**Hand-over note: servo for thin glider wings**

I visited a specialist maker of radio-control gear who sells through hobby dealers. Their customers build hand-launched gliders and small indoor aircraft, and need a micro wing servo that lies flat inside a thin wing and moves a control surface by a pushrod. They expect to sell 4,000 a year.

**Fit**
- The wing bay is 9 mm deep, 31 mm long and 29 mm from the output's tip to the opposite end, free lead excluded.
- Two 1.6 mm wing screws, heads up to 2.5 mm, stand 25 mm apart and run through the wing's thickness. Builders pack up the hard points to suit.
- Dealers stock the horns: 19-tooth spline, 3.65 mm across, held by an M2 screw.
- A 150 mm lead ends in a universal JR three-way plug.
- Mass: 7.4 g without lead and plug.

**Work**
- Supply is 3.7 to 8.4 V from the receiver.
- At 7.4 V: 0.284 N m stalled and 750°/s unloaded.
- It must hold 0.095 N m for long periods in air of 25 °C, which is 0.97 kg on a 10 mm horn.
- It must withstand 0.314 N m at 8.4 V, together with 31 N of pushrod force either way along the servo's length.
- Travel is 60° each way for pulses of 900 to 2,100 µs.
- Free play at the output: no more than 1°. Pilots feel it as flutter.
- A surface may jam on landing and stay jammed. That must not burn the servo out.
- The bay is closed and dry; nobody asks for waterproofing.

**The workshop**

The maker is a small precision metalworking shop. Its gear hobs begin at module 0.3 and its taps at M1.6.

## Design

## What the wing and the horn demand

The 9 mm bay governs everything. I take an 8 mm case, which leaves room for a label and an uneven wing skin.

The worst load is a stall at 8.4 V: 0.314 N m at the output, with 31 N at the tip of the spline. The lasting load is 0.095 N m, where heat matters more than strength.

## One motor, one narrow window of ratio

A 6 × 13.5 mm coreless motor gives 1.85 mN m stalled and 35,000 rpm at 7.4 V.

- Speed: 750°/s is 125 rpm, so the ratio can be at most 35,000 / 125 = 280.
- Torque: with 0.9 per mesh over five meshes and 3% lost in the electronics, it must be at least 0.284 / (0.00185 × 0.97 × 0.59) = 268.

Two stages of 13:39, two of 12:40 and a last one of 12:33 give 275.

## Fitting 275:1 into 8 mm

| Choice | Taken | Rejected, and why |
|---|---|---|
| Motor position | Upright, parallel to the output | Lying along the case: its shaft is then square to the output, which spur gears can't join, and 13.5 mm of motor and a 6.9 mm output gear use 20.4 of 22 mm |
| Motor cover | Can stands bare below the case | Enclosed: 6.6 mm more of an 8 × 8 mm shell round a 6.1 mm bore adds about 0.6 g |
| Teeth | Module 0.15, last mesh 0.2 | Module 0.3: a 7.1 mm room takes 21 teeth, so 12:21 a stage needs about ten stages |
| Case split | Three layers stacked along the shaft | Two halves split through the thickness: every bearing seat and pin hole would be cut in two |
| Case material | Aluminium | Moulded plastic: far softer in walls of 0.45 mm, and a poor heat sink |

Four compound gears alternate between two fixed pins, so motor, pins and output stand in one row at x = -6.3, -2.4, 1.5 and 6 mm. Gear faces grow from 0.4 to 2.2 mm as torque rises.

## Teeth and pins at stall

The output gear's pitch radius is 3.3 mm, so the last mesh carries 0.314 / 0.0033 = 95 N. Over a 2.2 mm face, line contact at the pitch point gives about 2,150 MPa. The fourth mesh, with 38 N over 1.1 mm, reaches 2,170, friction left out. Lower on the pinion, where one pair of teeth still carries all, these become 2,360 and 2,390, and the fourth 2,520 with friction. A case of 60 HRC bears 2,400, so that mesh is too narrow. At the lasting torque the stress falls with the root of the load, to about 1,390 against 1,500 MPa.

Pin B carries the last pinion. Its upper support takes about 90 N, 1.55 mm from the middle of that mesh: 140 N mm, or 1,400 MPa in a 1 mm pin, which yields at about 2,000. A 0.8 mm pin would see 2,800 MPa. Pin A carries less and stays at 0.8 mm.

## Holding the output shaft

The upper bearing is 4 × 7 × 2 mm. Its 7 mm ring leaves 0.5 mm of wall each side, so nothing larger fits. With the pushrod along the case it takes 103 N: 81 N lengthwise and 65 N across. I put its static rating at about 115 N. The lower one, 2 × 6 × 2.3 mm, takes up to 53 of 99 N, whichever way the 31 N points.

A lug under the output gear meets two posts at 70° each way, 10° past commanded travel. This protects the position sensor when someone turns the horn by hand.

## Pieces and how they are made

| Piece | Material | Process | What that asks of the shape |
|---|---|---|---|
| Three case layers | Aluminium 6061-T6 | Milled, anodised | Rooms open to a joint face, round ends |
| Compound gears | 16MnCr5 | Moulded from steel powder, bore sized, hardened, ends ground, bore honed | Wheel and pinion in one; stock on the ends, and in the bore for honing |
| Output shaft | 16MnCr5 | Moulded, tapped, hardened, ground, nickel plated | Grinding stock on journals, shoulders and key; soft thread |
| Motor pinion | 16MnCr5, soft | Moulded, bore sized | Must stretch over the shaft |
| Control board | FR4 | Etched, reflowed | Plated holes; no room for sockets |
| Film and labels | PET | Die-cut | Flat, self-adhesive |

Moulding makes the fine teeth that the hobs can't. Four M1 × 9 screws form their own thread in the cover, since M1 is below the smallest tap; 1.6 mm of each is engaged.

Bought in: motor, bearings, hardened pins, potentiometer, screws, lead and plug.

## Electronics, wires and heat

The board lies beside the motor in the bottom cover. The potentiometer sits under the lower bearing, keyed to the shaft, with its pins soldered straight into the board. At 8.4 V the 8 Ω motor draws 1.05 A; the bridge is good for 1.7 A and the plug for 3 A.

The lasting torque takes 0.29 A, about 1 W in the hot winding. Heat-conducting epoxy joins the motor to the middle case. I estimate 100 °C in the winding, against a limit of 125. An 8.4 V stall makes 1.05² × 8 = 8.8 W, so the controller measures the current and falls back to the lasting torque after about a second.

The lead leaves through a 3.7 × 1.7 mm slot that passes the crimped contacts one at a time. Silicone then holds it. Two motor wires climb the can to the board.

## Building it, and opening it again

1. Press the pinion onto the motor, its shaft backed through a hole in the cap. Bond the motor into the middle case from below.
2. Press in the lower bearing and pins, then stack greased gears 1 to 4 and the output shaft.
3. Press the upper bearing into the top case and lower it. The spline leads the bearing onto its journal, and the posts guide the case onto the pins.
4. From below, add potentiometer, wired board and cover. Drive the screws, measure the free play at the output, pot the lead, apply the labels, then fit the plug.

The top case lifts off for regreasing and leaves the pins standing, but the face label must be cut. A dead motor means a new middle case.

## Check against the brief

| Target | Verdict |
|---|---|
| 9 × 31 × 29 mm bay | Met: 8.1 mm with label, 28 mm over the tabs, 25.6 mm from spline to motor wires |
| 7.4 g | Missed: about 7.9 g by estimate. The case must lose 0.5 g, or 185 mm³, from the 2 mm roof over the motor end and the solid middle case; how much the pins and the cooling allow has to be worked out |
| Wing screws, horn, M2 screw, plug | Met; the lead is bought 150 mm long, though drawn shorter. Wing screws fit the slots at 25 mm, where 12.5 - 11 - 1.25 leaves 0.25 mm beside a 2.5 mm head. The tab's root fillet is therefore 0.2 mm: the head would ride 0.07 mm up one of 0.5 mm |
| 0.284 N m at 7.4 V | 0.291 on paper, only 2% over and resting on the 0.9 per mesh, so to be tested |
| 750°/s | 764 at the motor's free speed; gear drag may use up that 2%, so to be tested |
| Withstand 0.314 N m and 31 N | Missed in the fourth mesh: 2,520 of 2,400 MPa with friction, so it needs a wider face. The upper bearing meets it at every horn angle, with 103 of about 115 N. A full stall against a jam at 60° pushes with 0.314 / 0.005 = 63 N, twice the force asked, and puts 147 N on that bearing: see the weak spots |
| Hold 0.095 N m | To be tested for heat |
| ±60° | Travel met, with stops at ±70°; pulse response to be tested |
| Free play up to 1° | Missed at the edge of the tolerances. Gear 4's bore 0.02 mm over size would give 1.4°, and all four bores so 1.6°. The bores are therefore honed after hardening, none over nominal size and at most 0.005 mm under, which gives about 0.9° but adds an operation. Pin B's hole may still lie 0.01 mm out, and 0.9 + 0.16 is 1.06°, without the pin's 0.01 mm of play in the top case. Each servo's play is measured and any over 1° held back, but that hole's position and that fit must be tightened before release |
| 3.7 to 8.4 V | Current met; running at 3.7 V to be tested |
| Jam | To be tested, but first the time to the fallback has to be worked out from the winding's mass. In a full second at 8.4 V a winding already at 100 °C takes about 7 J, and would need 0.7 g of copper to stay under 125, in a motor of 1.65 g |
| 4,000 a year | Not costed |

Weak spots, all still open:

- **Pushrod direction.** A push in the worst direction puts 122 N on the upper bearing. A jam at 60° halves the horn's lever, doubles the force and gives about 147 N. Both exceed its rating, so linkages must not bind at full travel. I don't cap the torque there, as the 0.284 N m is wanted at every angle: 147 / 115 is 1.3 times the rating, and a bearing that turns this slowly and needn't run silently takes up to twice before its dents matter. Its maker must confirm that, or the buyer agree to less torque near full travel.
- **Stall at 8.4 V.** The torque sum gives 0.33 N m there, 5% over the load case. With the last mesh's friction added, the fourth mesh then sees about 2,590 of 2,400 MPa, and the last one 2,420: their faces must grow to 1.3 and 2.3 mm.
- **Stops.** Driven at full stall, the lug presses on a post with about 97 N over 0.3 × 1.6 mm, or 200 MPa, and a running motor strikes harder still. They are for hands, not for the motor, so the controller must refuse pulses that ask for more than 60°.
- **Hot wings.** At 50 °C in the bay, the winding has no margin left at the lasting torque. If the buyer expects such bays, the lasting current must come down.

Still to be done, as the model below doesn't have it:

- Lighter case: no release without it, unless the buyer takes 7.9 g.
- Wider last two meshes, for which the case must grow 0.3 mm taller. That adds about 0.1 g, which the case must lose as well.
- Closer position for pin B's hole, and a closer fit of the pin in the top case.

design.py (build123d, millimetres) builds the pieces and their assembly, and ends with product, the parts list, where each made piece names the folder of its shop programs. Its other words: bodies: what moves as one, the first standing still; joins: how the copies of a body hold; joints: a tree, each at 0 in the pose drawn; couples: gears, screws, belts and cables; cables: drawn only; order: each copy with the way it comes from, and how far; show: about six seconds of the product at work; stands: false if it is held, hung or bolted down; mounted: what a wall, door or bench holds; part_of: the larger machine; in_place: wound, tied or threaded where it sits; yearly: how many are made in a year; spec: the ratings, loads, sizes and flows of such a product; drives: what moves each axis; tools: tool points with their payload; tolerances: datums, sizes and fits that matter, by piece.

FILE: design.py
"""Micro wing servo, 22 x 8 x 15.3: three milled case layers, a coreless motor, five spur stages, a potentiometer and a control board."""
import math

from build123d import *


# Case. Heights count from its underside; the output is at +x, the face label at -y.
LENGTH = 22
WIDTH = 8
CORNER_R = 1
LOWER_JOINT = 3.5
UPPER_JOINT = 7.9
LEDGE_Z = 10.9  # seats of the screw heads
NOSE_Z = 13.7  # step at the output end
ROOF_Z = 14.8
HEIGHT = 15.3
LIFT = 8
SCREW_X = LENGTH / 2 - CORNER_R
SCREW_Y = WIDTH / 2 - CORNER_R
OUTPUT_X = 6
LEAD_IN = 0.3  # length of the lead-in on rooms, pilots, pin holes and journals
LEAD_ANGLE = 30
LEAD_WIDTH = LEAD_IN * math.tan(math.radians(LEAD_ANGLE))

# Top case, outside
RECESS_R = 1  # round each screw head
NOSE_R = 0.6
SHOULDER_R = 1.5  # blends the recess into the broad face at the motor end
MOTOR_FLANK = 20  # slant of the recess wall at the motor end
OUTPUT_FLANK = 37  # and at the output end
TOWER_R = 4.3
BOSS_R = 3.7  # top of the 45 degree cone round the shaft
EDGE = 0.5  # chamfer round the nose at the motor end
NOSE_EDGE = 0.35  # and across the one at the output end
BEVELS = [(-5.5, 0.7), (-2.5, 0.5), (0.5, 0.3), (3.6, 0.1)]  # x at which each step of the long bevel ends, and its width
BEVEL_RAMP = 0.5
SHAFT_HOLE = 4.1
TAB_SPAN = 28
TAB_HEIGHT = 4.9
TAB_THICK = 0.8
TAB_R = 1
TAB_ROOT_R = 0.2  # clears the 2.5 mm head of a wing screw
SLOT_PITCH = 25
SLOT_WIDTH = 1.8
SLOT_LENGTH = 3.7
COVER_EDGE = 0.25

# Gear train: motor pinion, four compound gears that alternate between pins A and B, output gear; 275:1, greased.
# Free play at the output: 0.4 degrees from the teeth, 0.35 from the bores, 0.15 from the journals.
# Flanks of the last two meshes: 2170 MPa at stall and 1200 lasting, on a case of 60 HRC that bears 2400 and 1500.
# The gears are moulded in steel powder, each in one piece, since hobs begin at module 0.3
MESHES = [(0.15, 13, 39), (0.15, 12, 40), (0.15, 13, 39), (0.15, 12, 40), (0.2, 12, 33)]  # module, pinion, wheel, from the motor on
PRESSURE_ANGLE = 25
SHIFT = 0.3  # plus on pinions, minus on wheels
PINION_ADDENDUM = 0.95  # in modules; leaves a tip land of over a third of the module
BACKLASH = [0.03, 0.02, 0.02, 0.015, 0.025]  # of each mesh, all taken off the wheel's teeth; the last includes room for the output gear's nickel
CENTRES = [module * (pinion + wheel) / 2 for module, pinion, wheel in MESHES]
PIN_B_X = OUTPUT_X - CENTRES[4]
PIN_A_X = PIN_B_X - CENTRES[3]
MOTOR_X = PIN_A_X - CENTRES[0]
FACES = [0.4, 0.4, 0.45, 1.1, 2.2]  # wheels 1 to 4 and the output gear
DECK_Z = 7.4  # sunk into the middle case, which leaves more height for the last two meshes
DECK_GAP = 0.1  # under wheel 1
WHEEL_GAP = 0.15
WHEEL_Z = [DECK_Z + DECK_GAP + WHEEL_GAP * k + sum(FACES[:k]) for k in range(5)]
END_PLAY = 0.02  # at each ground end of a compound gear
HUB_D = 1.5
PIN_A = (0.8, 7)  # diameter, length
PIN_B = (1, 9)  # carries the last mesh
PINS = [(PIN_A_X, *PIN_A), (PIN_B_X, *PIN_B)]
PIN_Z = 5.2
PIN_GRIP = 0.006  # pressed into the middle case
PIN_PLAY = 0.01  # in the gears and in the top case, which lifts off and leaves the pins standing
PIN_ROOM = 0.1  # above each pin
PIN_POSITION = 0.02  # zone for the pin holes and the motor's nose hole, from the bearing seat of the same case layer
GEAR_BORES = [d + PIN_PLAY for _, d, _ in PINS]
BORE_BAND = 0.005  # the most that a gear's bore, honed after hardening, may be under its size; none may be over
BORE_LEAD_IN = 0.05
MOTOR_PINION_WIDTH = 0.9
MOTOR_PINION_GRIP = 0.01  # pressed on the motor's plain shaft, with retaining compound

# Case, inside
ROOM_R = 3.55  # half the width of gear room and board room
GEAR_ROOM_X = -5.6  # centre of its end over the motor
CEILING_Z = WHEEL_Z[4] + FACES[4] + WHEEL_GAP  # also the underside of the upper bearing
PIN_BOSS_D = 2  # holds gears 1 and 3 down
PILOT_R = ROOM_R - 0.03  # the middle case enters both its neighbours
PILOT_TOP = 10.2
PILOT_END_X = -7.8  # flat of the pilot behind the motor
RING_Z = 8.4  # top of the low pilot round the output, over which the lug swings
POST_X = 2.8  # the two end stops run from here to the output's axis
POST_R = 3.1  # their inner faces let the lower bearing pass
WHEEL_ROOM_R = 3.25  # round the wheels, in the deck and between the posts
HUB_ROOM_R = 1  # round the hub of gear 2
WELL_R = 3.05  # motor bore and sensor pocket: 0.1 of play for the adhesive, as nose and key centre the two
WELL_Z = 4.4  # roof of the room above the board
FLOOR = 0.5
SUMP_R = 3.05  # room under the board, and the motor's way through the cover
NOTCH_X = -2.9  # centre of the notch for the motor leads
NOTCH_WIDTH = 2.8
LEAD_X = 7.9
LEAD_SLOT = (3.7, 1.7)  # passes the crimped contacts, one after another

# Output shaft and its bearings (bore, outside, width)
UPPER_BEARING = (4, 7, 2)  # MR74
LOWER_BEARING = (2, 6, 2.3)  # 692: static rating 99 N, 53 N on it at stall
RING_WALL = 0.35
LOWER_BEARING_Z = UPPER_JOINT - LOWER_BEARING[2]
RING_RELIEF = 0.1  # the roof touches the outer ring only
RELIEF_D = 6.2
SHOULDER_HOLE = 5  # under the lower bearing
SEAT_GRIP = 0.01  # N7: the outer rings are pressed in before the shaft meets them
UPPER_SEAT_D = UPPER_BEARING[1] - SEAT_GRIP
LOWER_SEAT_D = LOWER_BEARING[1] - SEAT_GRIP
JOURNAL_PLAY = 0.008  # g5: the journals slip into the inner rings
COLLAR_D = 4.6
SHAFT_END_PLAY = 0.05  # between its ground shoulders and the bearings
STUB_D = 2.5
KEY_D = 1.5  # drives the sensor
KEY_FLAT = 0.45  # from the axis
KEY_Z = 3.6
KEY_GRIP = 0.02  # the sensor's rotor is that much tight on it, so that it follows without play
LUG_R = 3.4  # meets the posts at 70 degrees each way
LUG_ANGLE = 40
LUG_Z = 8.55
SPLINE_TEETH = 19
SPLINE_D = 3.65
SPLINE_ROOT_D = 3.15
SPLINE_TIP_ANGLE = 5
SPLINE_FOOT_ANGLE = 14.5
SPLINE_Z = CEILING_Z + UPPER_BEARING[2] + LEAD_IN
SPLINE_TOP = 18.2
SPLINE_EDGE = 0.2
HORN_THREAD = 2  # M2 horn screw
HORN_PITCH = 0.4
HORN_DEPTH = 3
HORN_DRILL_DEPTH = 4.2
HORN_R = 10  # the horn is the user's, and isn't fitted
TRAVEL = 60  # each way, for pulses of 900 to 2100 microseconds

# Bought parts
MOTOR_D = 6
MOTOR_LENGTH = 13.5  # with its cap
MOTOR_Z = 6.9  # front face
MOTOR_NOSE = (2.5, 0.4)
NOSE_HOLE = 2.52  # centres the motor, and passes its pinion
MOTOR_SHAFT_D = 0.8
CAP_HOLE = 0.6  # an anvil backs the shaft through it while the pinion is pressed on
CAP_HEIGHT = 0.6
CAP_KEY = (0.8, 0.5)
CAP_KEY_ANGLE = 50
SENSOR_D = 6
SENSOR_HEIGHT = 2
SENSOR_Z = 3.2
SENSOR_ROTOR_D = 3
SENSOR_BASE = (4.3, 0.6)  # reach from the axis, height; as wide as the body, so that the walls of the well clock it
TERMINAL = (0.2, 0.4, 2)  # straight pins, which stand through the board
TERMINAL_X = 2.1
TERMINAL_PITCH = 1.5
SCREW_D = 1
SCREW_LENGTH = 9
SCREW_HEAD = (1.7, 0.5)
SCREW_CLEARANCE = 1.1
SCREW_PILOT = 0.9  # the screws form their own thread, as taps begin at M1.6
SCREW_PILOT_DEPTH = 2.4
PLUG = (14, 7.9, 2.6)  # universal (JR) receiver plug
PLUG_PITCH = 2.54
CONTACT = (10, 1.6, 1.6)

# Board, film and labels
BOARD_Z = 1.7
BOARD_THICK = 0.8
BOARD_R = 3.45
BOARD_END_X = -3.2
BOARD_PLAY = 0.1  # under the rim of the middle case
RIM_Z = BOARD_Z + BOARD_THICK + BOARD_PLAY
MOTOR_PAD_X = -2.2
MOTOR_PAD_Y = 0.7
LEAD_PITCH = 1.2
WIRE_HOLE = 0.6
FILM = (8, 5.4, 0.05)
FILM_X = 2.7
FACE_LABEL = (17.2, 9.6, 0.1)
FACE_LABEL_X = 0.2
FACE_LABEL_Z = 5.9
END_LABEL = (6, 7.2, 0.1)
END_LABEL_Z = 4.1
LABEL_R = 0.7

# Wires
WIRE_D = 0.9
MOTOR_WIRE_D = 0.8
POTTING = (4.4, 2.1)  # silicone round the lead under the board, its strain relief
PLUG_X = 23

UP = (Align.CENTER, Align.CENTER, Align.MIN)
DOWN = (Align.CENTER, Align.CENTER, Align.MAX)
SCREWS = [(sx * SCREW_X, sy * SCREW_Y) for sx in (-1, 1) for sy in (-1, 1)]


def polar(radius, degrees):
    return radius * math.cos(math.radians(degrees)), radius * math.sin(math.radians(degrees))


def level(z):
    return Plane.XY.offset(z)


def stadium(x0, x1, radius):
    """A round-ended outline between two centres on the x axis."""
    with BuildSketch() as outline:
        with Locations(((x0 + x1) / 2, 0)):
            SlotCenterToCenter(x1 - x0, 2 * radius)
    return outline.sketch


def mouth(x0, x1, radius, z, way):
    """The lead-in of a round-ended room that opens at z and runs up (1) or down (-1) from there."""
    with BuildPart() as funnel:
        with BuildSketch(level(z)):
            add(stadium(x0, x1, radius + LEAD_WIDTH))
        extrude(amount=way * LEAD_IN, taper=LEAD_ANGLE)
    return funnel.part


def rounded(corners):
    """An outline through corners (x, y, radius)."""
    with BuildSketch() as outline:
        Polygon(*[(x, y) for x, y, _ in corners], align=None)
        for x, y, radius in corners:
            if radius:
                fillet(outline.vertices().sort_by_distance((x, y, 0))[0], radius)
    return outline.sketch


def recess(end, slant, blend):
    """Corners of the wall round the back screw at one end (-1 or 1), from the end face to the broad face."""
    def wall_x(y):
        return SCREW_X - (RECESS_R + (y - SCREW_Y) * math.sin(math.radians(slant))) / math.cos(math.radians(slant))

    nose_y = SCREW_Y - RECESS_R
    return [(end * LENGTH / 2, nose_y, NOSE_R), (end * wall_x(nose_y), nose_y, RECESS_R), (end * wall_x(WIDTH / 2), WIDTH / 2, blend)]


MOTOR_RECESS = recess(-1, MOTOR_FLANK, SHOULDER_R)
OUTPUT_RECESS = recess(1, OUTPUT_FLANK, 0)


def both_sides(back):
    """Closes the corners of the back half, given from -x to +x, with their mirror image."""
    return [(x, -y, r) for x, y, r in back] + back[::-1]


def bevel_stations():
    """x and width along the stepped bevel."""
    widths = [width for _, width in BEVELS] + [0]
    stations = [(-SCREW_X, widths[0])]
    for k, (x, width) in enumerate(BEVELS):
        stations += [(x, width), (x + BEVEL_RAMP, widths[k + 1])]
    return stations


def teeth(module, count, shift, addendum=1, thinning=0, phase=0):
    """Outline of an involute spur gear with one tooth at the angle phase."""
    angle = math.radians(PRESSURE_ANGLE)
    pitch_r = module * count / 2
    base_r = pitch_r * math.cos(angle)
    tip_r = pitch_r + module * (addendum + shift)
    root_r = pitch_r - module * (1.25 - shift)
    foot_r = max(base_r, root_r + 0.2 * module)

    def half(r):
        roll = math.acos(min(base_r / r, 1))
        at_pitch = (math.pi / 2 + 2 * shift * math.tan(angle) - thinning / module) / count
        return math.degrees(at_pitch + math.tan(angle) - angle - math.tan(roll) + roll)

    edges = []
    for k in range(count):
        mid, step = phase + 360 * k / count, 360 / count
        for side in (-1, 1):
            edges.append(Edge.make_three_point_arc(*[polar(r, mid + side * half(r)) for r in (foot_r, (foot_r + tip_r) / 2, tip_r)]))
        edges.append(Edge.make_three_point_arc(*[polar(tip_r, mid + side * half(tip_r)) for side in (-1, 0, 1)]))
        edges.append(Edge.make_three_point_arc(polar(foot_r, mid + half(foot_r)), polar(root_r, mid + step / 2), polar(foot_r, mid + step - half(foot_r))))
    return Face(Wire(edges))


def pinion(mesh):
    """With a tooth toward +x."""
    module, count, _ = MESHES[mesh]
    return teeth(module, count, SHIFT, PINION_ADDENDUM)


def wheel(mesh):
    """With a gap toward -x."""
    module, _, count = MESHES[mesh]
    return teeth(module, count, -SHIFT, thinning=BACKLASH[mesh], phase=180 + 180 / count)


def make_top_case():
    tab_z = UPPER_JOINT + TAB_HEIGHT / 2
    split_x = BEVELS[0][0] - 1
    upper = rounded(both_sides([(split_x, WIDTH / 2, 0)] + OUTPUT_RECESS[::-1]))
    # Tower round the shaft, topped by a cone
    with BuildPart() as tower:
        with BuildSketch(level(NOSE_Z)):
            with Locations((OUTPUT_X, 0)):
                Circle(TOWER_R)
                Rectangle(2 * (SCREW_X - RECESS_R - OUTPUT_X), WIDTH)
            add(upper, mode=Mode.INTERSECT)
        extrude(amount=HEIGHT - NOSE_Z)
        with Locations((OUTPUT_X, 0, NOSE_Z)):
            Cone(BOSS_R + HEIGHT - NOSE_Z, BOSS_R, HEIGHT - NOSE_Z, align=UP, mode=Mode.INTERSECT)
    with BuildPart() as case:
        # Motor end of the upper wall, chamfered round its nose
        with BuildSketch(level(LEDGE_Z)):
            add(rounded(both_sides(MOTOR_RECESS + [(split_x, WIDTH / 2, 0)])))
        extrude(amount=ROOF_Z - LEDGE_Z)
        chamfer(case.edges().group_by(Axis.Z)[-1].filter_by(lambda e: e.center().X < split_x - 0.1), EDGE)
        # The rest of it, with the lower nose at the output end
        with BuildSketch(level(LEDGE_Z)):
            add(upper)
        extrude(amount=NOSE_Z - LEDGE_Z)
        with BuildSketch(Plane.XZ):
            Polygon((LENGTH / 2 - NOSE_EDGE, NOSE_Z), (LENGTH / 2, NOSE_Z - NOSE_EDGE), (LENGTH / 2, NOSE_Z), align=None)
        extrude(amount=WIDTH / 2, both=True, mode=Mode.SUBTRACT)
        with Locations((split_x, 0, NOSE_Z)):
            Box(OUTPUT_X - split_x, WIDTH, ROOF_Z - NOSE_Z, align=(Align.MIN, Align.CENTER, Align.MIN))
        add(tower.part)
        # Stepped bevels along the roof
        for side in (-1, 1):
            for x, width in bevel_stations():
                with BuildSketch(Plane.YZ.offset(x)):
                    out = WIDTH / 2 + 0.05
                    Polygon(*[(side * y, z) for y, z in ((out - width - 0.1, ROOF_Z + 0.05), (out, ROOF_Z - width - 0.05), (out, ROOF_Z + 0.05))][::side], align=None)
            loft(ruled=True, mode=Mode.SUBTRACT)
        # Lower wall and the two mounting tabs
        with BuildSketch(level(UPPER_JOINT)):
            RectangleRounded(LENGTH, WIDTH, CORNER_R)
        extrude(amount=LEDGE_Z - UPPER_JOINT)
        with BuildSketch(level(UPPER_JOINT)) as tabs:
            Rectangle(TAB_SPAN, TAB_THICK)
            Rectangle(LENGTH, 2 * (SCREW_Y - RECESS_R - NOSE_R))
            fillet(tabs.vertices().filter_by(lambda v: abs(v.X) < LENGTH / 2 + 0.1 and abs(v.Y) < TAB_THICK), TAB_ROOT_R)
        extrude(amount=TAB_HEIGHT)
        fillet(case.edges().filter_by(Axis.Y).filter_by(lambda e: abs(e.center().X) > TAB_SPAN / 2 - 0.1), TAB_R)
        with BuildSketch(Plane.XZ):
            with Locations((0, tab_z)), GridLocations(SLOT_PITCH, 0, 2, 1):
                SlotOverall(SLOT_LENGTH, SLOT_WIDTH, rotation=90)
        extrude(amount=WIDTH / 2, both=True, mode=Mode.SUBTRACT)
        # Gear room, with the boss over pin A
        with BuildSketch(level(UPPER_JOINT)):
            add(stadium(GEAR_ROOM_X, OUTPUT_X, ROOM_R))
        extrude(amount=CEILING_Z - UPPER_JOINT, mode=Mode.SUBTRACT)
        add(mouth(GEAR_ROOM_X, OUTPUT_X, ROOM_R, UPPER_JOINT, 1), mode=Mode.SUBTRACT)
        with Locations((PIN_A_X, 0, CEILING_Z)):
            Cylinder(PIN_BOSS_D / 2, CEILING_Z - WHEEL_Z[4], align=DOWN)
        # Bearing seat, shaft hole, pin holes and screw holes
        with Locations((OUTPUT_X, 0, CEILING_Z)):
            Cone(ROOM_R, UPPER_SEAT_D / 2, LEAD_IN, align=UP, mode=Mode.SUBTRACT)
            Cylinder(UPPER_SEAT_D / 2, UPPER_BEARING[2], align=UP, mode=Mode.SUBTRACT)
            Cylinder(RELIEF_D / 2, UPPER_BEARING[2] + RING_RELIEF, align=UP, mode=Mode.SUBTRACT)
            Cylinder(SHAFT_HOLE / 2, HEIGHT, align=UP, mode=Mode.SUBTRACT)
        for (x, d, length), z in zip(PINS, (WHEEL_Z[4], CEILING_Z)):
            with Locations((x, 0, z)):
                Cylinder((d + PIN_PLAY) / 2, PIN_Z + length + PIN_ROOM - z, align=UP, mode=Mode.SUBTRACT)
                Cone((d + PIN_PLAY) / 2 + LEAD_WIDTH, (d + PIN_PLAY) / 2, LEAD_IN, align=UP, mode=Mode.SUBTRACT)
        with Locations(*[(x, y, LEDGE_Z) for x, y in SCREWS]):
            Hole(SCREW_CLEARANCE / 2, LEDGE_Z - UPPER_JOINT)
    return case.part


def make_middle_case():
    with BuildPart() as case:
        with BuildSketch(level(LOWER_JOINT)):
            RectangleRounded(LENGTH, WIDTH, CORNER_R)
        extrude(amount=UPPER_JOINT - LOWER_JOINT)
        # Pilots for the top case: one behind the motor, the two stop posts, and a low ring round the output
        with BuildSketch(level(UPPER_JOINT)):
            add(stadium(GEAR_ROOM_X, OUTPUT_X, PILOT_R))
        extrude(amount=PILOT_TOP - LEAD_IN - UPPER_JOINT)
        extrude(case.faces().sort_by(Axis.Z)[-1], amount=LEAD_IN, taper=LEAD_ANGLE)
        with BuildSketch(level(UPPER_JOINT)):
            with Locations((PILOT_END_X, 0)):
                Rectangle(POST_X - PILOT_END_X, WIDTH, align=(Align.MIN, Align.CENTER))
            with Locations((PIN_B_X, 0)):
                Circle(WHEEL_ROOM_R)
        extrude(amount=PILOT_TOP - UPPER_JOINT, mode=Mode.SUBTRACT)
        with BuildSketch(level(RING_Z)):
            with Locations((OUTPUT_X, 0)):
                Circle(POST_R)
                Rectangle(WIDTH, WIDTH, align=(Align.MIN, Align.CENTER))
        extrude(amount=PILOT_TOP - RING_Z, mode=Mode.SUBTRACT)
        # Deck under wheel 1 and the hub of gear 2
        with BuildSketch(level(DECK_Z)):
            with Locations((PIN_A_X, 0)):
                Circle(WHEEL_ROOM_R)
            add(stadium(PIN_A_X, PIN_B_X, HUB_ROOM_R))
        extrude(amount=UPPER_JOINT - DECK_Z, mode=Mode.SUBTRACT)
        # Rim that enters the bottom cover and holds the board down
        with BuildSketch(level(RIM_Z)):
            add(stadium(MOTOR_X, OUTPUT_X, PILOT_R))
        extrude(amount=LOWER_JOINT - RIM_Z)
        with BuildSketch(level(RIM_Z)):
            add(stadium(MOTOR_X, OUTPUT_X, WELL_R))
        extrude(amount=WELL_Z - RIM_Z, mode=Mode.SUBTRACT)
        add(mouth(MOTOR_X, OUTPUT_X, WELL_R, RIM_Z, 1), mode=Mode.SUBTRACT)
        # Motor bore and sensor pocket
        with Locations((MOTOR_X, 0, WELL_Z)):
            Cylinder(WELL_R, MOTOR_Z - WELL_Z, align=UP, mode=Mode.SUBTRACT)
            Cylinder(NOSE_HOLE / 2, UPPER_JOINT - WELL_Z, align=UP, mode=Mode.SUBTRACT)
        with Locations((OUTPUT_X, 0, WELL_Z)):
            Cylinder(WELL_R, SENSOR_Z + SENSOR_HEIGHT - WELL_Z, align=UP, mode=Mode.SUBTRACT)
        # Lower bearing seat with its lead-in in the ring, pin holes and screw holes
        with Locations((OUTPUT_X, 0, UPPER_JOINT)):
            Cone(LOWER_SEAT_D / 2, POST_R, RING_Z - UPPER_JOINT, align=UP, mode=Mode.SUBTRACT)
            Cylinder(LOWER_SEAT_D / 2, LOWER_BEARING[2], align=DOWN, mode=Mode.SUBTRACT)
            Cylinder(SHOULDER_HOLE / 2, UPPER_JOINT - WELL_Z, align=DOWN, mode=Mode.SUBTRACT)
        for x, d, _ in PINS:
            with Locations((x, 0, DECK_Z)):
                CounterSinkHole((d - PIN_GRIP) / 2, (d - PIN_GRIP) / 2 + LEAD_WIDTH, DECK_Z - PIN_Z, 2 * LEAD_ANGLE)
        with Locations(*[(x, y, UPPER_JOINT) for x, y in SCREWS]):
            Hole(SCREW_CLEARANCE / 2, UPPER_JOINT - LOWER_JOINT)
    return case.part


def make_bottom_cover():
    with BuildPart() as cover:
        with BuildSketch():
            RectangleRounded(LENGTH, WIDTH, CORNER_R)
        extrude(amount=LOWER_JOINT)
        chamfer(cover.edges().group_by(Axis.Z)[0], COVER_EDGE)
        # Board room, with a ledge for the board's rim
        with BuildSketch(level(BOARD_Z)):
            add(stadium(MOTOR_X, OUTPUT_X, ROOM_R))
        extrude(amount=LOWER_JOINT, mode=Mode.SUBTRACT)
        add(mouth(MOTOR_X, OUTPUT_X, ROOM_R, LOWER_JOINT, -1), mode=Mode.SUBTRACT)
        with BuildSketch(level(FLOOR)):
            add(stadium(MOTOR_X, OUTPUT_X, SUMP_R))
        extrude(amount=BOARD_Z, mode=Mode.SUBTRACT)
        # Ways out for the motor, its leads and the three-core lead
        with BuildSketch():
            with Locations((MOTOR_X, 0)):
                Circle(SUMP_R)
            add(stadium(MOTOR_X, NOTCH_X, NOTCH_WIDTH / 2))
            with Locations((LEAD_X, 0)):
                SlotOverall(*LEAD_SLOT, rotation=90)
        extrude(amount=FLOOR, mode=Mode.SUBTRACT)
        with Locations(*[(x, y, LOWER_JOINT) for x, y in SCREWS]):
            Hole(SCREW_PILOT / 2, SCREW_PILOT_DEPTH)
    return cover.part


def compound_gear(stage, cored=0, stock=0):
    """Wheel of that stage (0 to 3) on z = 0, with the next stage's pinion above it. The two lowest stand on a hub.

    As moulded, the bore is smaller by cored and each end longer by stock.
    """
    bore = GEAR_BORES[stage % 2]
    pinion_top = FACES[stage] + WHEEL_GAP + FACES[stage + 1]
    foot = (DECK_Z + END_PLAY - WHEEL_Z[stage] if stage < 2 else 0) - stock
    underside = 0 if stage < 2 else foot
    with BuildPart() as gear:
        with Locations((0, 0, foot)):
            Cylinder(HUB_D / 2, pinion_top + WHEEL_GAP - END_PLAY + stock - foot, align=UP)
        extrude(Pos(0, 0, underside) * wheel(stage), amount=FACES[stage] - underside, dir=(0, 0, 1))
        extrude(pinion(stage + 1), amount=pinion_top, dir=(0, 0, 1))
        with Locations(Location((0, 0, foot), (180, 0, 0))):
            CounterSinkHole((bore - cored) / 2, bore / 2 + BORE_LEAD_IN + stock, counter_sink_angle=90)
    return gear.part


def make_first_gear(cored=0, stock=0):
    return compound_gear(0, cored, stock)


def make_second_gear(cored=0, stock=0):
    return compound_gear(1, cored, stock)


def make_third_gear(cored=0, stock=0):
    return compound_gear(2, cored, stock)


def make_fourth_gear(cored=0, stock=0):
    return compound_gear(3, cored, stock)


def make_motor_pinion(cored=0):
    bore = MOTOR_SHAFT_D - MOTOR_PINION_GRIP
    with BuildPart() as gear:
        extrude(pinion(0), amount=MOTOR_PINION_WIDTH, dir=(0, 0, 1))
        with Locations(Location((0, 0, 0), (180, 0, 0))):
            CounterSinkHole((bore - cored) / 2, bore / 2 + BORE_LEAD_IN, counter_sink_angle=90)
    return gear.part


def shaft_ends(stock=0):
    """The output shaft's two ground profiles (r, z): key, lower journal and its shoulder; collar and upper journal."""
    key_r, key_top = KEY_D / 2 + stock, LOWER_BEARING_Z - LEAD_IN - stock
    upper_r, lower_r = [(bearing[0] - JOURNAL_PLAY) / 2 + stock for bearing in (UPPER_BEARING, LOWER_BEARING)]
    stub_z, collar_z = LOWER_BEARING_Z + LOWER_BEARING[2] - stock, CEILING_Z - SHAFT_END_PLAY + stock
    return ([(key_r - LEAD_WIDTH, KEY_Z), (key_r, KEY_Z + LEAD_IN), (key_r, key_top), (lower_r - LEAD_WIDTH, key_top), (lower_r, key_top + LEAD_IN),
             (lower_r, stub_z), (STUB_D / 2, stub_z)],
            [(COLLAR_D / 2, collar_z), (upper_r, collar_z), (upper_r, SPLINE_Z - LEAD_IN), (upper_r - LEAD_WIDTH, SPLINE_Z)])


def make_output_shaft(stock=0, tapped=True):
    """Spline, journals, output gear, stop lug and sensor key in one piece, at their heights in the case. stock: left for grinding."""
    gear_z, flat_x, key_top = WHEEL_Z[4], KEY_FLAT + stock, LOWER_BEARING_Z - LEAD_IN - stock
    lower, upper = shaft_ends(stock)
    tooth = [(SPLINE_ROOT_D, -SPLINE_FOOT_ANGLE), (SPLINE_D, -SPLINE_TIP_ANGLE), (SPLINE_D, SPLINE_TIP_ANGLE), (SPLINE_ROOT_D, SPLINE_FOOT_ANGLE)]
    with BuildPart() as shaft:
        with BuildSketch(level(SPLINE_Z)):
            Polygon(*[polar(d / 2, 360 * k / SPLINE_TEETH + a / 2) for k in range(SPLINE_TEETH) for d, a in tooth], align=None)
        extrude(amount=SPLINE_TOP - SPLINE_Z)
        with BuildSketch(Plane.XZ):
            Polygon((SPLINE_D / 2 - SPLINE_EDGE, SPLINE_TOP), (SPLINE_D / 2 + SPLINE_EDGE, SPLINE_TOP - 2 * SPLINE_EDGE), (SPLINE_D / 2 + SPLINE_EDGE, SPLINE_TOP), align=None)
        revolve(axis=Axis.Z, mode=Mode.SUBTRACT)
        with BuildSketch(Plane.XZ):
            Polygon((0, KEY_Z), *lower, (STUB_D / 2, gear_z), (COLLAR_D / 2, gear_z), *upper, (0, SPLINE_Z), align=None)
        revolve(axis=Axis.Z)
        extrude(Pos(0, 0, gear_z) * wheel(4), amount=FACES[4], dir=(0, 0, 1))
        with BuildSketch(level(gear_z)):
            Circle(LUG_R)
            Polygon((0, 0), polar(2 * LUG_R, -LUG_ANGLE / 2), polar(2 * LUG_R, LUG_ANGLE / 2), align=None, mode=Mode.INTERSECT)
        extrude(amount=LUG_Z - gear_z)
        with BuildSketch(Plane.XZ):
            Polygon((flat_x - LEAD_WIDTH, KEY_Z), (KEY_D, KEY_Z), (KEY_D, key_top), (flat_x, key_top), (flat_x, KEY_Z + LEAD_IN), align=None)
        extrude(amount=KEY_D, both=True, mode=Mode.SUBTRACT)
        if tapped:
            with Locations((0, 0, SPLINE_TOP)):
                CounterBoreHole((HORN_THREAD - HORN_PITCH) / 2, HORN_THREAD / 2, HORN_DEPTH, HORN_DRILL_DEPTH)
    return shaft.part


def make_control_board():
    with BuildPart() as board:
        with BuildSketch() as outline:
            add(stadium(MOTOR_X, OUTPUT_X, BOARD_R))
            with Locations((BOARD_END_X, 0)):
                Rectangle(LENGTH, WIDTH, align=(Align.MAX, Align.CENTER), mode=Mode.SUBTRACT)
            rows = [(x, k * pitch) for x, pitch in ((TERMINAL_X, TERMINAL_PITCH), (LEAD_X, LEAD_PITCH)) for k in (-1, 0, 1)]
            with Locations((MOTOR_PAD_X, -MOTOR_PAD_Y), (MOTOR_PAD_X, MOTOR_PAD_Y), *rows):
                Circle(WIRE_HOLE / 2, mode=Mode.SUBTRACT)
        extrude(amount=BOARD_THICK)
    return board.part


def sticker(length, width, thick):
    with BuildPart() as film:
        with BuildSketch():
            RectangleRounded(length, width, LABEL_R)
        extrude(amount=thick)
    return film.part


def make_insulating_film():
    return sticker(*FILM)


def make_face_label():
    return sticker(*FACE_LABEL)


def make_end_label():
    return sticker(*END_LABEL)


def cap_keys():
    """The two keys of the motor's cap, which lie in notches of the can."""
    with BuildSketch() as keys:
        Circle(MOTOR_D / 2)
        Circle(MOTOR_D / 2 - 0.4, mode=Mode.SUBTRACT)
        Rectangle(2 * MOTOR_D, CAP_KEY[0], rotation=CAP_KEY_ANGLE, mode=Mode.INTERSECT)
    return Pos(0, 0, CAP_HEIGHT - MOTOR_LENGTH) * keys.sketch


def make_motor_can():
    with BuildPart() as can:
        Cylinder(MOTOR_D / 2, MOTOR_LENGTH - CAP_HEIGHT, align=DOWN)
        fillet(can.edges().group_by(Axis.Z)[-1], 0.3)
        Cylinder(MOTOR_NOSE[0] / 2, MOTOR_NOSE[1], align=UP)
        chamfer(can.edges().group_by(Axis.Z)[-1], 0.1)
        extrude(cap_keys(), amount=CAP_KEY[1], mode=Mode.SUBTRACT)
        with Locations((0, 0, MOTOR_NOSE[1])):
            Hole(MOTOR_SHAFT_D / 2 + 0.02)
    return can.part


def make_motor_cap():
    with BuildPart() as cap:
        with Locations((0, 0, -MOTOR_LENGTH)):
            Cylinder(MOTOR_D / 2, CAP_HEIGHT, align=UP)
        fillet(cap.edges().group_by(Axis.Z)[0], 0.3)
        extrude(cap_keys(), amount=CAP_KEY[1])
        Hole(CAP_HOLE / 2, MOTOR_LENGTH)
    return cap.part


def make_motor_shaft():
    rear = CAP_HEIGHT + END_PLAY - MOTOR_LENGTH
    with BuildPart() as shaft:
        with Locations((0, 0, rear)):
            Cylinder(MOTOR_SHAFT_D / 2, DECK_Z + MOTOR_PINION_WIDTH - MOTOR_Z - rear, align=UP)
        chamfer(shaft.edges().group_by(Axis.Z)[-1], 0.1)
    return shaft.part


def ring(outside, bore, width):
    with BuildPart() as part:
        Cylinder(outside / 2, width, align=UP)
        Cylinder(bore / 2, width, align=UP, mode=Mode.SUBTRACT)
        chamfer(part.edges().filter_by(GeomType.CIRCLE), 0.05)
    return part.part


def make_inner_ring(bearing):
    return ring(bearing[0] + 2 * RING_WALL, bearing[0], bearing[2])


def make_outer_ring(bearing):
    with BuildPart() as part:
        add(ring(bearing[1], bearing[1] - 2 * RING_WALL, bearing[2]))
        with BuildSketch(level(0.15)):
            Circle(bearing[1] / 2 - RING_WALL)
            Circle(bearing[0] / 2 + RING_WALL + 0.03, mode=Mode.SUBTRACT)
        extrude(amount=bearing[2] - 0.3)
    return part.part


def make_sensor_body():
    with BuildPart() as body:
        Cylinder(SENSOR_D / 2, SENSOR_HEIGHT, align=UP)
        chamfer(body.edges().group_by(Axis.Z)[-1], LEAD_IN)
        Box(SENSOR_BASE[0], SENSOR_D, SENSOR_BASE[1], align=(Align.MAX, Align.CENTER, Align.MIN))
        with Locations((0, 0, SENSOR_HEIGHT)):
            Hole(SENSOR_ROTOR_D / 2 + 0.03, SENSOR_HEIGHT - 0.2)
    return body.part


def make_sensor_rotor():
    with BuildPart() as rotor:
        with BuildSketch(level(0.25)):
            Circle(SENSOR_ROTOR_D / 2)
            Circle((KEY_D - KEY_GRIP) / 2, mode=Mode.SUBTRACT)
            with Locations((KEY_FLAT - KEY_GRIP / 2, 0)):
                Rectangle(KEY_D / 3, KEY_D, align=(Align.MIN, Align.CENTER))
        extrude(amount=SENSOR_HEIGHT - 0.25)
        chamfer(rotor.faces().sort_by(Axis.Z)[-1].inner_wires()[0].edges(), LEAD_WIDTH)
    return rotor.part


def make_sensor_terminal():
    with BuildPart() as terminal:
        Box(*TERMINAL, align=DOWN)
        chamfer(terminal.edges().filter_by(Axis.X).group_by(Axis.Z)[0], 0.15)
    return terminal.part


def make_gear_pin(d, length):
    with BuildPart() as pin:
        Cylinder(d / 2, length, align=UP)
        chamfer(pin.edges().filter_by(GeomType.CIRCLE), 0.1)
    return pin.part


def make_case_screw():
    head_d, head_h = SCREW_HEAD
    with BuildPart() as screw:
        Cylinder(head_d / 2, head_h, align=UP)
        fillet(screw.edges().group_by(Axis.Z)[-1], 0.3)
        Cylinder(SCREW_D / 2, SCREW_LENGTH, align=DOWN)
        chamfer(screw.edges().group_by(Axis.Z)[0], 0.15)
        for plane in (Plane.XZ, Plane.YZ):
            with BuildSketch(plane):
                Polygon((-0.55, head_h), (-0.2, 0.05), (0.2, 0.05), (0.55, head_h), align=None)
            extrude(amount=0.12, both=True, mode=Mode.SUBTRACT)
    return screw.part


def make_lead_potting():
    """Run in through the cover's slot, which it lines, and up to the board."""
    with BuildPart() as potting:
        with BuildSketch():
            SlotOverall(*LEAD_SLOT, rotation=90)
        extrude(amount=FLOOR)
        with BuildSketch(level(FLOOR)):
            SlotOverall(*POTTING, rotation=90)
            with Locations((OUTPUT_X - LEAD_X, 0)):
                Circle(SUMP_R, mode=Mode.INTERSECT)
        extrude(amount=BOARD_Z - FLOOR)
        with Locations((0, 0, BOARD_Z)), GridLocations(0, LEAD_PITCH, 1, 3):
            Hole(WIRE_D / 2)
    return potting.part


def make_plug_housing():
    """Lies on z = 0; the wires enter at x = 0, the receiver's pins at -x."""
    length, width, height = PLUG
    with BuildPart() as housing:
        Box(length, width, height, align=(Align.MAX, Align.CENTER, Align.MIN))
        chamfer(housing.edges().filter_by(Axis.X).group_by(Axis.Z)[0], 0.6)  # the key against plugging it in reversed
        with Locations((0, 0, height / 2)), GridLocations(0, PLUG_PITCH, 1, 3):
            Box(length - 1, *CONTACT[1:], align=(Align.MAX, Align.CENTER, Align.CENTER), mode=Mode.SUBTRACT)
            Box(2 * length, 1, 1, mode=Mode.SUBTRACT)
        with Locations((-length / 2, 0, height)), GridLocations(0, PLUG_PITCH, 1, 3):
            Box(2.5, 1.2, height / 2, align=DOWN, mode=Mode.SUBTRACT)  # latch windows
    return housing.part


def make_plug_contact():
    with BuildPart() as contact:
        Box(*CONTACT, align=(Align.MIN, Align.CENTER, Align.CENTER))
        Box(6, 0.64, 0.64, align=(Align.MIN, Align.CENTER, Align.CENTER), mode=Mode.SUBTRACT)  # takes a 0.64 square pin
    return contact.part


def at(x, y, z):
    """A point of the case in the product's frame."""
    return [x, y, z + LIFT]


CONTACT_X = PLUG_X + PLUG[0] - 1


def lead_core(k):
    """One core (-1, 0, 1) of the lead: from its hole in the board, out of the cover and into the plug."""
    return [["case", at(LEAD_X, k * LEAD_PITCH, BOARD_Z), [0, 0, -1]],
            ["case", at(LEAD_X, k * LEAD_PITCH, 0), [0, 0, -1]],
            ["case", at(10.5, k * WIRE_D, -3.5), [1, 0, -0.55]],
            ["case", at(16, k * WIRE_D, -5.6), [1, 0, -0.3]],
            ["case", [PLUG_X, k * PLUG_PITCH, PLUG[2] / 2], [1, 0, 0]],
            ["case", [CONTACT_X - CONTACT[0], k * PLUG_PITCH, PLUG[2] / 2], [1, 0, 0]]]


def motor_lead(side):
    """From the motor's cap, round its rim and up beside the can to the board."""
    end = MOTOR_Z - MOTOR_LENGTH
    return [["case", at(MOTOR_X - 0.8, side * 0.8, end - MOTOR_WIRE_D / 2), [1, side * 0.45, -0.05]],
            ["case", at(MOTOR_X + 2.4, side * 2.2, end + 0.4), [0.65, side * 0.15, 0.9]],
            ["case", at(MOTOR_X + 3.15, side * 1.45, -3.4), [0.1, side * -0.35, 1]],
            ["case", at(MOTOR_X + 3.55, side * MOTOR_PAD_Y, -0.5), [0.25, side * -0.1, 1]],
            ["case", at(MOTOR_PAD_X, side * MOTOR_PAD_Y, BOARD_Z), [0.1, 0, 1]]]

if __name__ == "__main__":
    screw, terminal, contact = make_case_screw(), make_sensor_terminal(), make_plug_contact()
    assembly = Compound(children=[
        Location(at(0, 0, 0)) * make_middle_case(),  # Middle case-1
        Location(at(0, 0, 0)) * make_top_case(),  # Top case-1
        Location(at(0, 0, 0)) * make_bottom_cover(),  # Bottom cover-1
        *[Location(at(x, y, LEDGE_Z), (0, 0, 30)) * screw for x, y in SCREWS],  # Case screw
        Location(at(MOTOR_X, 0, MOTOR_Z)) * make_motor_can(),  # Motor can-1
        Location(at(MOTOR_X, 0, MOTOR_Z)) * make_motor_cap(),  # Motor cap-1
        Location(at(MOTOR_X, 0, MOTOR_Z)) * make_motor_shaft(),  # Motor shaft-1
        Location(at(MOTOR_X, 0, DECK_Z)) * make_motor_pinion(),  # Motor pinion-1
        Location(at(PIN_A_X, 0, PIN_Z)) * make_gear_pin(*PIN_A),  # Gear pin A-1
        Location(at(PIN_B_X, 0, PIN_Z)) * make_gear_pin(*PIN_B),  # Gear pin B-1
        Location(at(PIN_A_X, 0, WHEEL_Z[0])) * make_first_gear(),  # First gear-1
        Location(at(PIN_B_X, 0, WHEEL_Z[1])) * make_second_gear(),  # Second gear-1
        Location(at(PIN_A_X, 0, WHEEL_Z[2])) * make_third_gear(),  # Third gear-1
        Location(at(PIN_B_X, 0, WHEEL_Z[3])) * make_fourth_gear(),  # Fourth gear-1
        Location(at(OUTPUT_X, 0, 0)) * make_output_shaft(),  # Output shaft-1
        Location(at(OUTPUT_X, 0, CEILING_Z)) * make_inner_ring(UPPER_BEARING),  # Upper bearing inner ring-1
        Location(at(OUTPUT_X, 0, CEILING_Z)) * make_outer_ring(UPPER_BEARING),  # Upper bearing outer ring-1
        Location(at(OUTPUT_X, 0, LOWER_BEARING_Z)) * make_inner_ring(LOWER_BEARING),  # Lower bearing inner ring-1
        Location(at(OUTPUT_X, 0, LOWER_BEARING_Z)) * make_outer_ring(LOWER_BEARING),  # Lower bearing outer ring-1
        Location(at(OUTPUT_X, 0, SENSOR_Z)) * make_sensor_body(),  # Potentiometer-1
        Location(at(OUTPUT_X, 0, SENSOR_Z)) * make_sensor_rotor(),  # Potentiometer rotor-1
        *[Location(at(TERMINAL_X, k * TERMINAL_PITCH, SENSOR_Z)) * terminal for k in (-1, 0, 1)],  # Potentiometer terminal
        Location(at(0, 0, BOARD_Z)) * make_control_board(),  # Control board-1
        Location(at(FILM_X, 0, FLOOR)) * make_insulating_film(),  # Insulating film-1
        Location(at(LEAD_X, 0, 0)) * make_lead_potting(),  # Lead potting-1
        Location(at(FACE_LABEL_X, -WIDTH / 2, FACE_LABEL_Z), (90, 0, 0)) * make_face_label(),  # Face label-1
        Location(at(-LENGTH / 2, 0, END_LABEL_Z), (90, -90, 0)) * make_end_label(),  # End label-1
        Location((PLUG_X, 0, 0), (0, 0, 180)) * make_plug_housing(),  # Plug housing-1
        *[Location((CONTACT_X, k * PLUG_PITCH, PLUG[2] / 2), (0, 0, 180)) * contact for k in (-1, 0, 1)],  # Plug contact
    ])

ALLOY = "aluminium 6061-T6"
GEAR_STEEL = "case-hardening steel 16MnCr5"
MOTOR = "coreless DC motor 6 x 13.5, shaft 0.8, 7.4 V, 8 ohm, 35000 rpm, stall 1.85 mN m at 0.93 A, winding to 125 C"
SENSOR = "servo potentiometer 6 mm, 5k linear, 200 degrees, D-hole rotor, board pins"
UPPER_NAME = "ball bearing MR74, 4 x 7 x 2"
LOWER_NAME = "ball bearing 692, 2 x 6 x 2.3"
PLUG_NAME = "servo plug, universal JR, 3 way, 2.54 pitch, 3 A"
RATIOS = [-wheel_teeth / pinion_teeth for _, pinion_teeth, wheel_teeth in MESHES]


def hinge(name, x, **more):
    return {"name": name, "type": "hinge", "on": "case", "moves": name, "at": at(x, 0, UPPER_JOINT), "axis": [0, 0, 1], **more}


def put(copies, way, travel):
    return {"put": copies, "from": way, "travel": travel}


def gear_centres(seat_z, holes):
    """Tolerances of a case layer: its holes (x, z) for pins and motor are placed from the upper joint face and the bearing seat."""
    points = [[x, 0, z] for x, z in holes]
    return {"datums": [[-SCREW_X, 0, UPPER_JOINT], [OUTPUT_X, 0, seat_z], points[0]], "features": [{"at": point, "position": PIN_POSITION} for point in points]}


ABOVE, BELOW = [0, 0, 1], [0, 0, -1]
TERMINALS = [f"Potentiometer terminal-{k}" for k in (1, 2, 3)]

product = {
    "name": "Micro wing servo",
    "yearly": 4000,
    "pieces": {
        "Top case": {"folder": "top_case", "material": ALLOY, "finish": "#0a5cb4 anodised aluminium"},
        "Middle case": {"folder": "middle_case", "material": ALLOY, "finish": "#d6d8db anodised aluminium"},
        "Bottom cover": {"folder": "bottom_cover", "material": ALLOY, "finish": "#0c2a8c anodised aluminium"},
        "Motor pinion": {"folder": "motor_pinion", "material": GEAR_STEEL, "finish": "steel"},
        "First gear": {"folder": "first_gear", "material": GEAR_STEEL, "finish": "steel"},
        "Second gear": {"folder": "second_gear", "material": GEAR_STEEL, "finish": "steel"},
        "Third gear": {"folder": "third_gear", "material": GEAR_STEEL, "finish": "steel"},
        "Fourth gear": {"folder": "fourth_gear", "material": GEAR_STEEL, "finish": "steel"},
        "Output shaft": {"folder": "output_shaft", "material": GEAR_STEEL, "finish": "nickel"},
        "Control board": {"folder": "control_board", "material": "FR4", "finish": "green"},
        "Insulating film": {"folder": "insulating_film", "material": "PET", "finish": "#c88a1e plastic"},
        "Face label": {"folder": "face_label", "material": "PET", "finish": "black plastic"},
        "End label": {"folder": "end_label", "material": "PET", "finish": "white plastic"},
        "Case screw": {"bought": "thread-forming screw M1 x 9, pan head 1.7, cross recess PH000", "material": "steel, nickel plated", "finish": "nickel", "grams": 0.06,
                       "threads": [{"male": True, "d": SCREW_D, "pitch": -0.25, "from": [0, 0, 0], "to": [0, 0, -SCREW_LENGTH]}]},
        "Gear pin A": {"bought": "hardened and ground dowel pin 0.8 h4 x 7", "material": "bearing steel 100Cr6", "finish": "steel", "grams": 0.028},
        "Gear pin B": {"bought": "hardened and ground dowel pin 1 h4 x 9", "material": "bearing steel 100Cr6", "finish": "steel", "grams": 0.055},
        "Motor can": {"bought": MOTOR, "material": "steel, nickel plated", "finish": "nickel", "grams": 1.55},
        "Motor cap": {"bought": MOTOR, "material": "PA6", "finish": "#ddd8b0 plastic", "grams": 0.04},
        "Motor shaft": {"bought": MOTOR, "material": "stainless steel", "finish": "steel", "grams": 0.06},
        "Upper bearing inner ring": {"bought": UPPER_NAME, "material": "bearing steel 100Cr6", "finish": "steel", "grams": 0.07},
        "Upper bearing outer ring": {"bought": UPPER_NAME, "material": "bearing steel 100Cr6", "finish": "steel", "grams": 0.16},
        "Lower bearing inner ring": {"bought": LOWER_NAME, "material": "bearing steel 100Cr6", "finish": "steel", "grams": 0.06},
        "Lower bearing outer ring": {"bought": LOWER_NAME, "material": "bearing steel 100Cr6", "finish": "steel", "grams": 0.22},
        "Potentiometer": {"bought": SENSOR, "material": "PBT-GF30", "finish": "black plastic", "grams": 0.09},
        "Potentiometer rotor": {"bought": SENSOR, "material": "acetal (POM)", "finish": "white plastic", "grams": 0.02},
        "Potentiometer terminal": {"bought": SENSOR, "material": "brass C260", "finish": "tin"},
        "Lead potting": {"bought": "neutral-cure silicone adhesive", "material": "silicone", "finish": "black rubber", "grams": 0.01},
        "Plug housing": {"bought": PLUG_NAME, "material": "PA6", "finish": "black plastic", "grams": 0.2},
        "Plug contact": {"bought": PLUG_NAME, "material": "phosphor bronze", "finish": "gold", "grams": 0.05},
    },
    "bodies": {
        "case": ["Middle case-1"],
        "output": ["Output shaft-1", "Upper bearing inner ring-1", "Lower bearing inner ring-1", "Potentiometer rotor-1"],
        "fourth gear": ["Fourth gear-1"],
        "third gear": ["Third gear-1"],
        "second gear": ["Second gear-1"],
        "first gear": ["First gear-1"],
        "rotor": ["Motor shaft-1", "Motor pinion-1"],
    },
    "joins": [
        ["Motor pinion-1", "Motor shaft-1", "press"],
        ["Motor pinion-1", "Motor shaft-1", "glue"],  # retaining compound, for a pair at the loose end of the fit
        ["Potentiometer rotor-1", "Output shaft-1", "press"],
        *[[pin, "Middle case-1", "press"] for pin in ("Gear pin A-1", "Gear pin B-1")],
        ["Lower bearing outer ring-1", "Middle case-1", "press"],
        ["Upper bearing outer ring-1", "Top case-1", "press"],
        ["Motor can-1", "Middle case-1", "glue"],  # heat-conducting epoxy: the case is the motor's heat sink
        ["Potentiometer-1", "Middle case-1", "glue"],
        *[[terminal, "Control board-1", "solder"] for terminal in TERMINALS],
        ["Insulating film-1", "Bottom cover-1", "glue"],
        ["Lead potting-1", "Bottom cover-1", "glue"],
        ["Lead potting-1", "Control board-1", "glue"],
        *[["Face label-1", layer, "glue"] for layer in ("Top case-1", "Middle case-1", "Bottom cover-1")],
        *[["End label-1", layer, "glue"] for layer in ("Middle case-1", "Bottom cover-1")],
    ],
    "joints": [
        hinge("output", OUTPUT_X, range=[-TRAVEL, TRAVEL]),
        hinge("fourth gear", PIN_B_X),
        hinge("third gear", PIN_A_X),
        hinge("second gear", PIN_B_X),
        hinge("first gear", PIN_A_X),
        hinge("rotor", MOTOR_X),
    ],
    "couples": [
        {"follows": "fourth gear", "drive": "output", "ratio": RATIOS[4], "between": ["Fourth gear-1", "Output shaft-1"]},
        {"follows": "third gear", "drive": "fourth gear", "ratio": RATIOS[3], "between": ["Third gear-1", "Fourth gear-1"]},
        {"follows": "second gear", "drive": "third gear", "ratio": RATIOS[2], "between": ["Second gear-1", "Third gear-1"]},
        {"follows": "first gear", "drive": "second gear", "ratio": RATIOS[1], "between": ["First gear-1", "Second gear-1"]},
        {"follows": "rotor", "drive": "first gear", "ratio": RATIOS[0], "between": ["Motor pinion-1", "First gear-1"]},
    ],
    # At 7.4 V: 1.85 mN m, less 3% lost in bridge and shunt, x 275 x 0.9 a mesh gives 0.29 N m at stall; 35000 rpm gives 60 degrees in 0.079 s.
    # The lasting 0.095 N m takes 0.29 A. Chopped at 100 kHz in slow decay that is 1 W in the hot winding, which reaches 100 C in air of 25.
    # The controller sums the square of the measured current, and after about a second of stall falls back to the lasting value.
    "drives": [{"joint": "output", "by": ["Motor can-1", "Motor shaft-1"], "rated": 0.095, "peak": 0.284, "speed": 750, "brake": False}],
    "tools": [{"on": "Output shaft-1", "at": at(OUTPUT_X, -HORN_R, SPLINE_TOP), "payload_kg": 0.97}],  # the pushrod's lasting force, at the horn's eye
    # Rail VBAT: 3.7 to 8.4 V, 1.1 A at stall, from the receiver by the plug (3 A) and the red and brown cores (28 AWG) to J1.
    # Rail +3V3: regulator U1 on the board, 10 mA, for the controller U2 and the potentiometer.
    # Motor: H-bridge Q1 to Q4 (1.7 A) by pads M1 and the red and black leads (30 AWG). The controller works all four gates, and brakes with the lower two;
    # the upper two go by the level shifters Q5 and Q6, which lock each against the FET below it.
    # Motor current: shunt R2 in the bridge's return, by the filter R3, C5 to the controller's converter.
    # Potentiometer: +3V3, wiper and ground by its own three pins in the plated holes RV1; the wiper goes to the controller's converter.
    # Command: the orange core by J1 and R1 to the controller's timer. No holding brake or stop button: taking VBAT away stops the drive.
    "cables": [
        *[{"d": WIRE_D, "finish": f"{colour} plastic", "through": lead_core(k)} for k, colour in ((-1, "#ee8a3c"), (0, "#d03a28"), (1, "#6b3a24"))],
        *[{"d": MOTOR_WIRE_D, "finish": f"{colour} plastic", "through": motor_lead(side)} for side, colour in ((-1, "#b4203c"), (1, "black"))],
    ],
    "order": [
        {"put": ["Middle case-1"]},
        {"group": "motor", "steps": [{"put": ["Motor can-1", "Motor cap-1", "Motor shaft-1"]}, put(["Motor pinion-1"], ABOVE, 3)]},
        put(["@motor"], BELOW, 10),
        put(["Lower bearing inner ring-1", "Lower bearing outer ring-1"], ABOVE, 6),  # pressed by its outer ring
        put(["Gear pin A-1", "Gear pin B-1"], ABOVE, 6),
        put(["First gear-1"], ABOVE, 8),
        put(["Second gear-1"], ABOVE, 8),
        put(["Third gear-1"], ABOVE, 8),
        put(["Fourth gear-1"], ABOVE, 8),
        put(["Output shaft-1"], ABOVE, 11),
        {"group": "lid", "steps": [{"put": ["Top case-1"]}, put(["Upper bearing inner ring-1", "Upper bearing outer ring-1"], BELOW, 8)]},
        put(["@lid"], ABOVE, 12),  # led by the spline, then by the pilots, the journal and the pins
        put(["Potentiometer-1", "Potentiometer rotor-1", *TERMINALS], BELOW, 6),  # both at mid-travel; the key centres it, and the upper bearing backs the shaft
        put(["Control board-1"], BELOW, 12),  # with lead and motor leads on it, over the potentiometer's pins, which are soldered from below
        {"group": "cover", "steps": [{"put": ["Bottom cover-1"]}, put(["Insulating film-1"], ABOVE, 5)]},
        put(["@cover"], BELOW, 12),  # over the motor and the three crimped cores
        put([f"Case screw-{k}" for k in (1, 2, 3, 4)], ABOVE, 15),  # with thread lock
        {"put": ["Lead potting-1"], "in_place": "poured"},
        put(["Face label-1"], [0, -1, 0], 5),
        put(["End label-1"], [-1, 0, 0], 5),
        put(["Plug housing-1", "Plug contact-1", "Plug contact-2", "Plug contact-3"], ABOVE, 5),  # the contacts on the cores are latched into the housing
    ],
    "show": [
        {"move": {"output": TRAVEL}, "seconds": 1.2},
        {"move": {"output": -TRAVEL}, "seconds": 2},
        {"move": {"output": 20}, "seconds": 1},
        {"move": {"output": -20}, "seconds": 0.8},
        {"move": {"output": 0}, "seconds": 1},
    ],
    "tolerances": {
        "Top case": gear_centres(CEILING_Z + UPPER_BEARING[2] / 2, [(x, PIN_Z + length) for x, _, length in PINS]),
        "Middle case": gear_centres(LOWER_BEARING_Z + LOWER_BEARING[2] / 2, [(PIN_A_X, MOTOR_Z), (PIN_B_X, MOTOR_Z), (MOTOR_X, DECK_Z)]),
        **{f"{name} gear": {"features": [{"at": [0, 0, face / 2], "size": [-BORE_BAND, 0]}]} for name, face in zip(("First", "Second", "Third", "Fourth"), FACES)},
    },
    "stands": False,  # screwed down by its two tabs
    "mounted": ["Top case-1"],
    "part_of": "model aircraft wing",
    "spec": {"grams": 7.4, "volts": 7.4, "mates": [["Output shaft-1", "M2"]],
             "loads": [{"joint": "output", "newton_metres": 0.314},  # stall at 8.4 V, and the pushrod's force then, either way
                       *[{"on": "Output shaft-1", "newtons": 31, "way": [way, 0, 0], "at": at(OUTPUT_X, 0, SPLINE_TOP)} for way in (1, -1)]]},
}
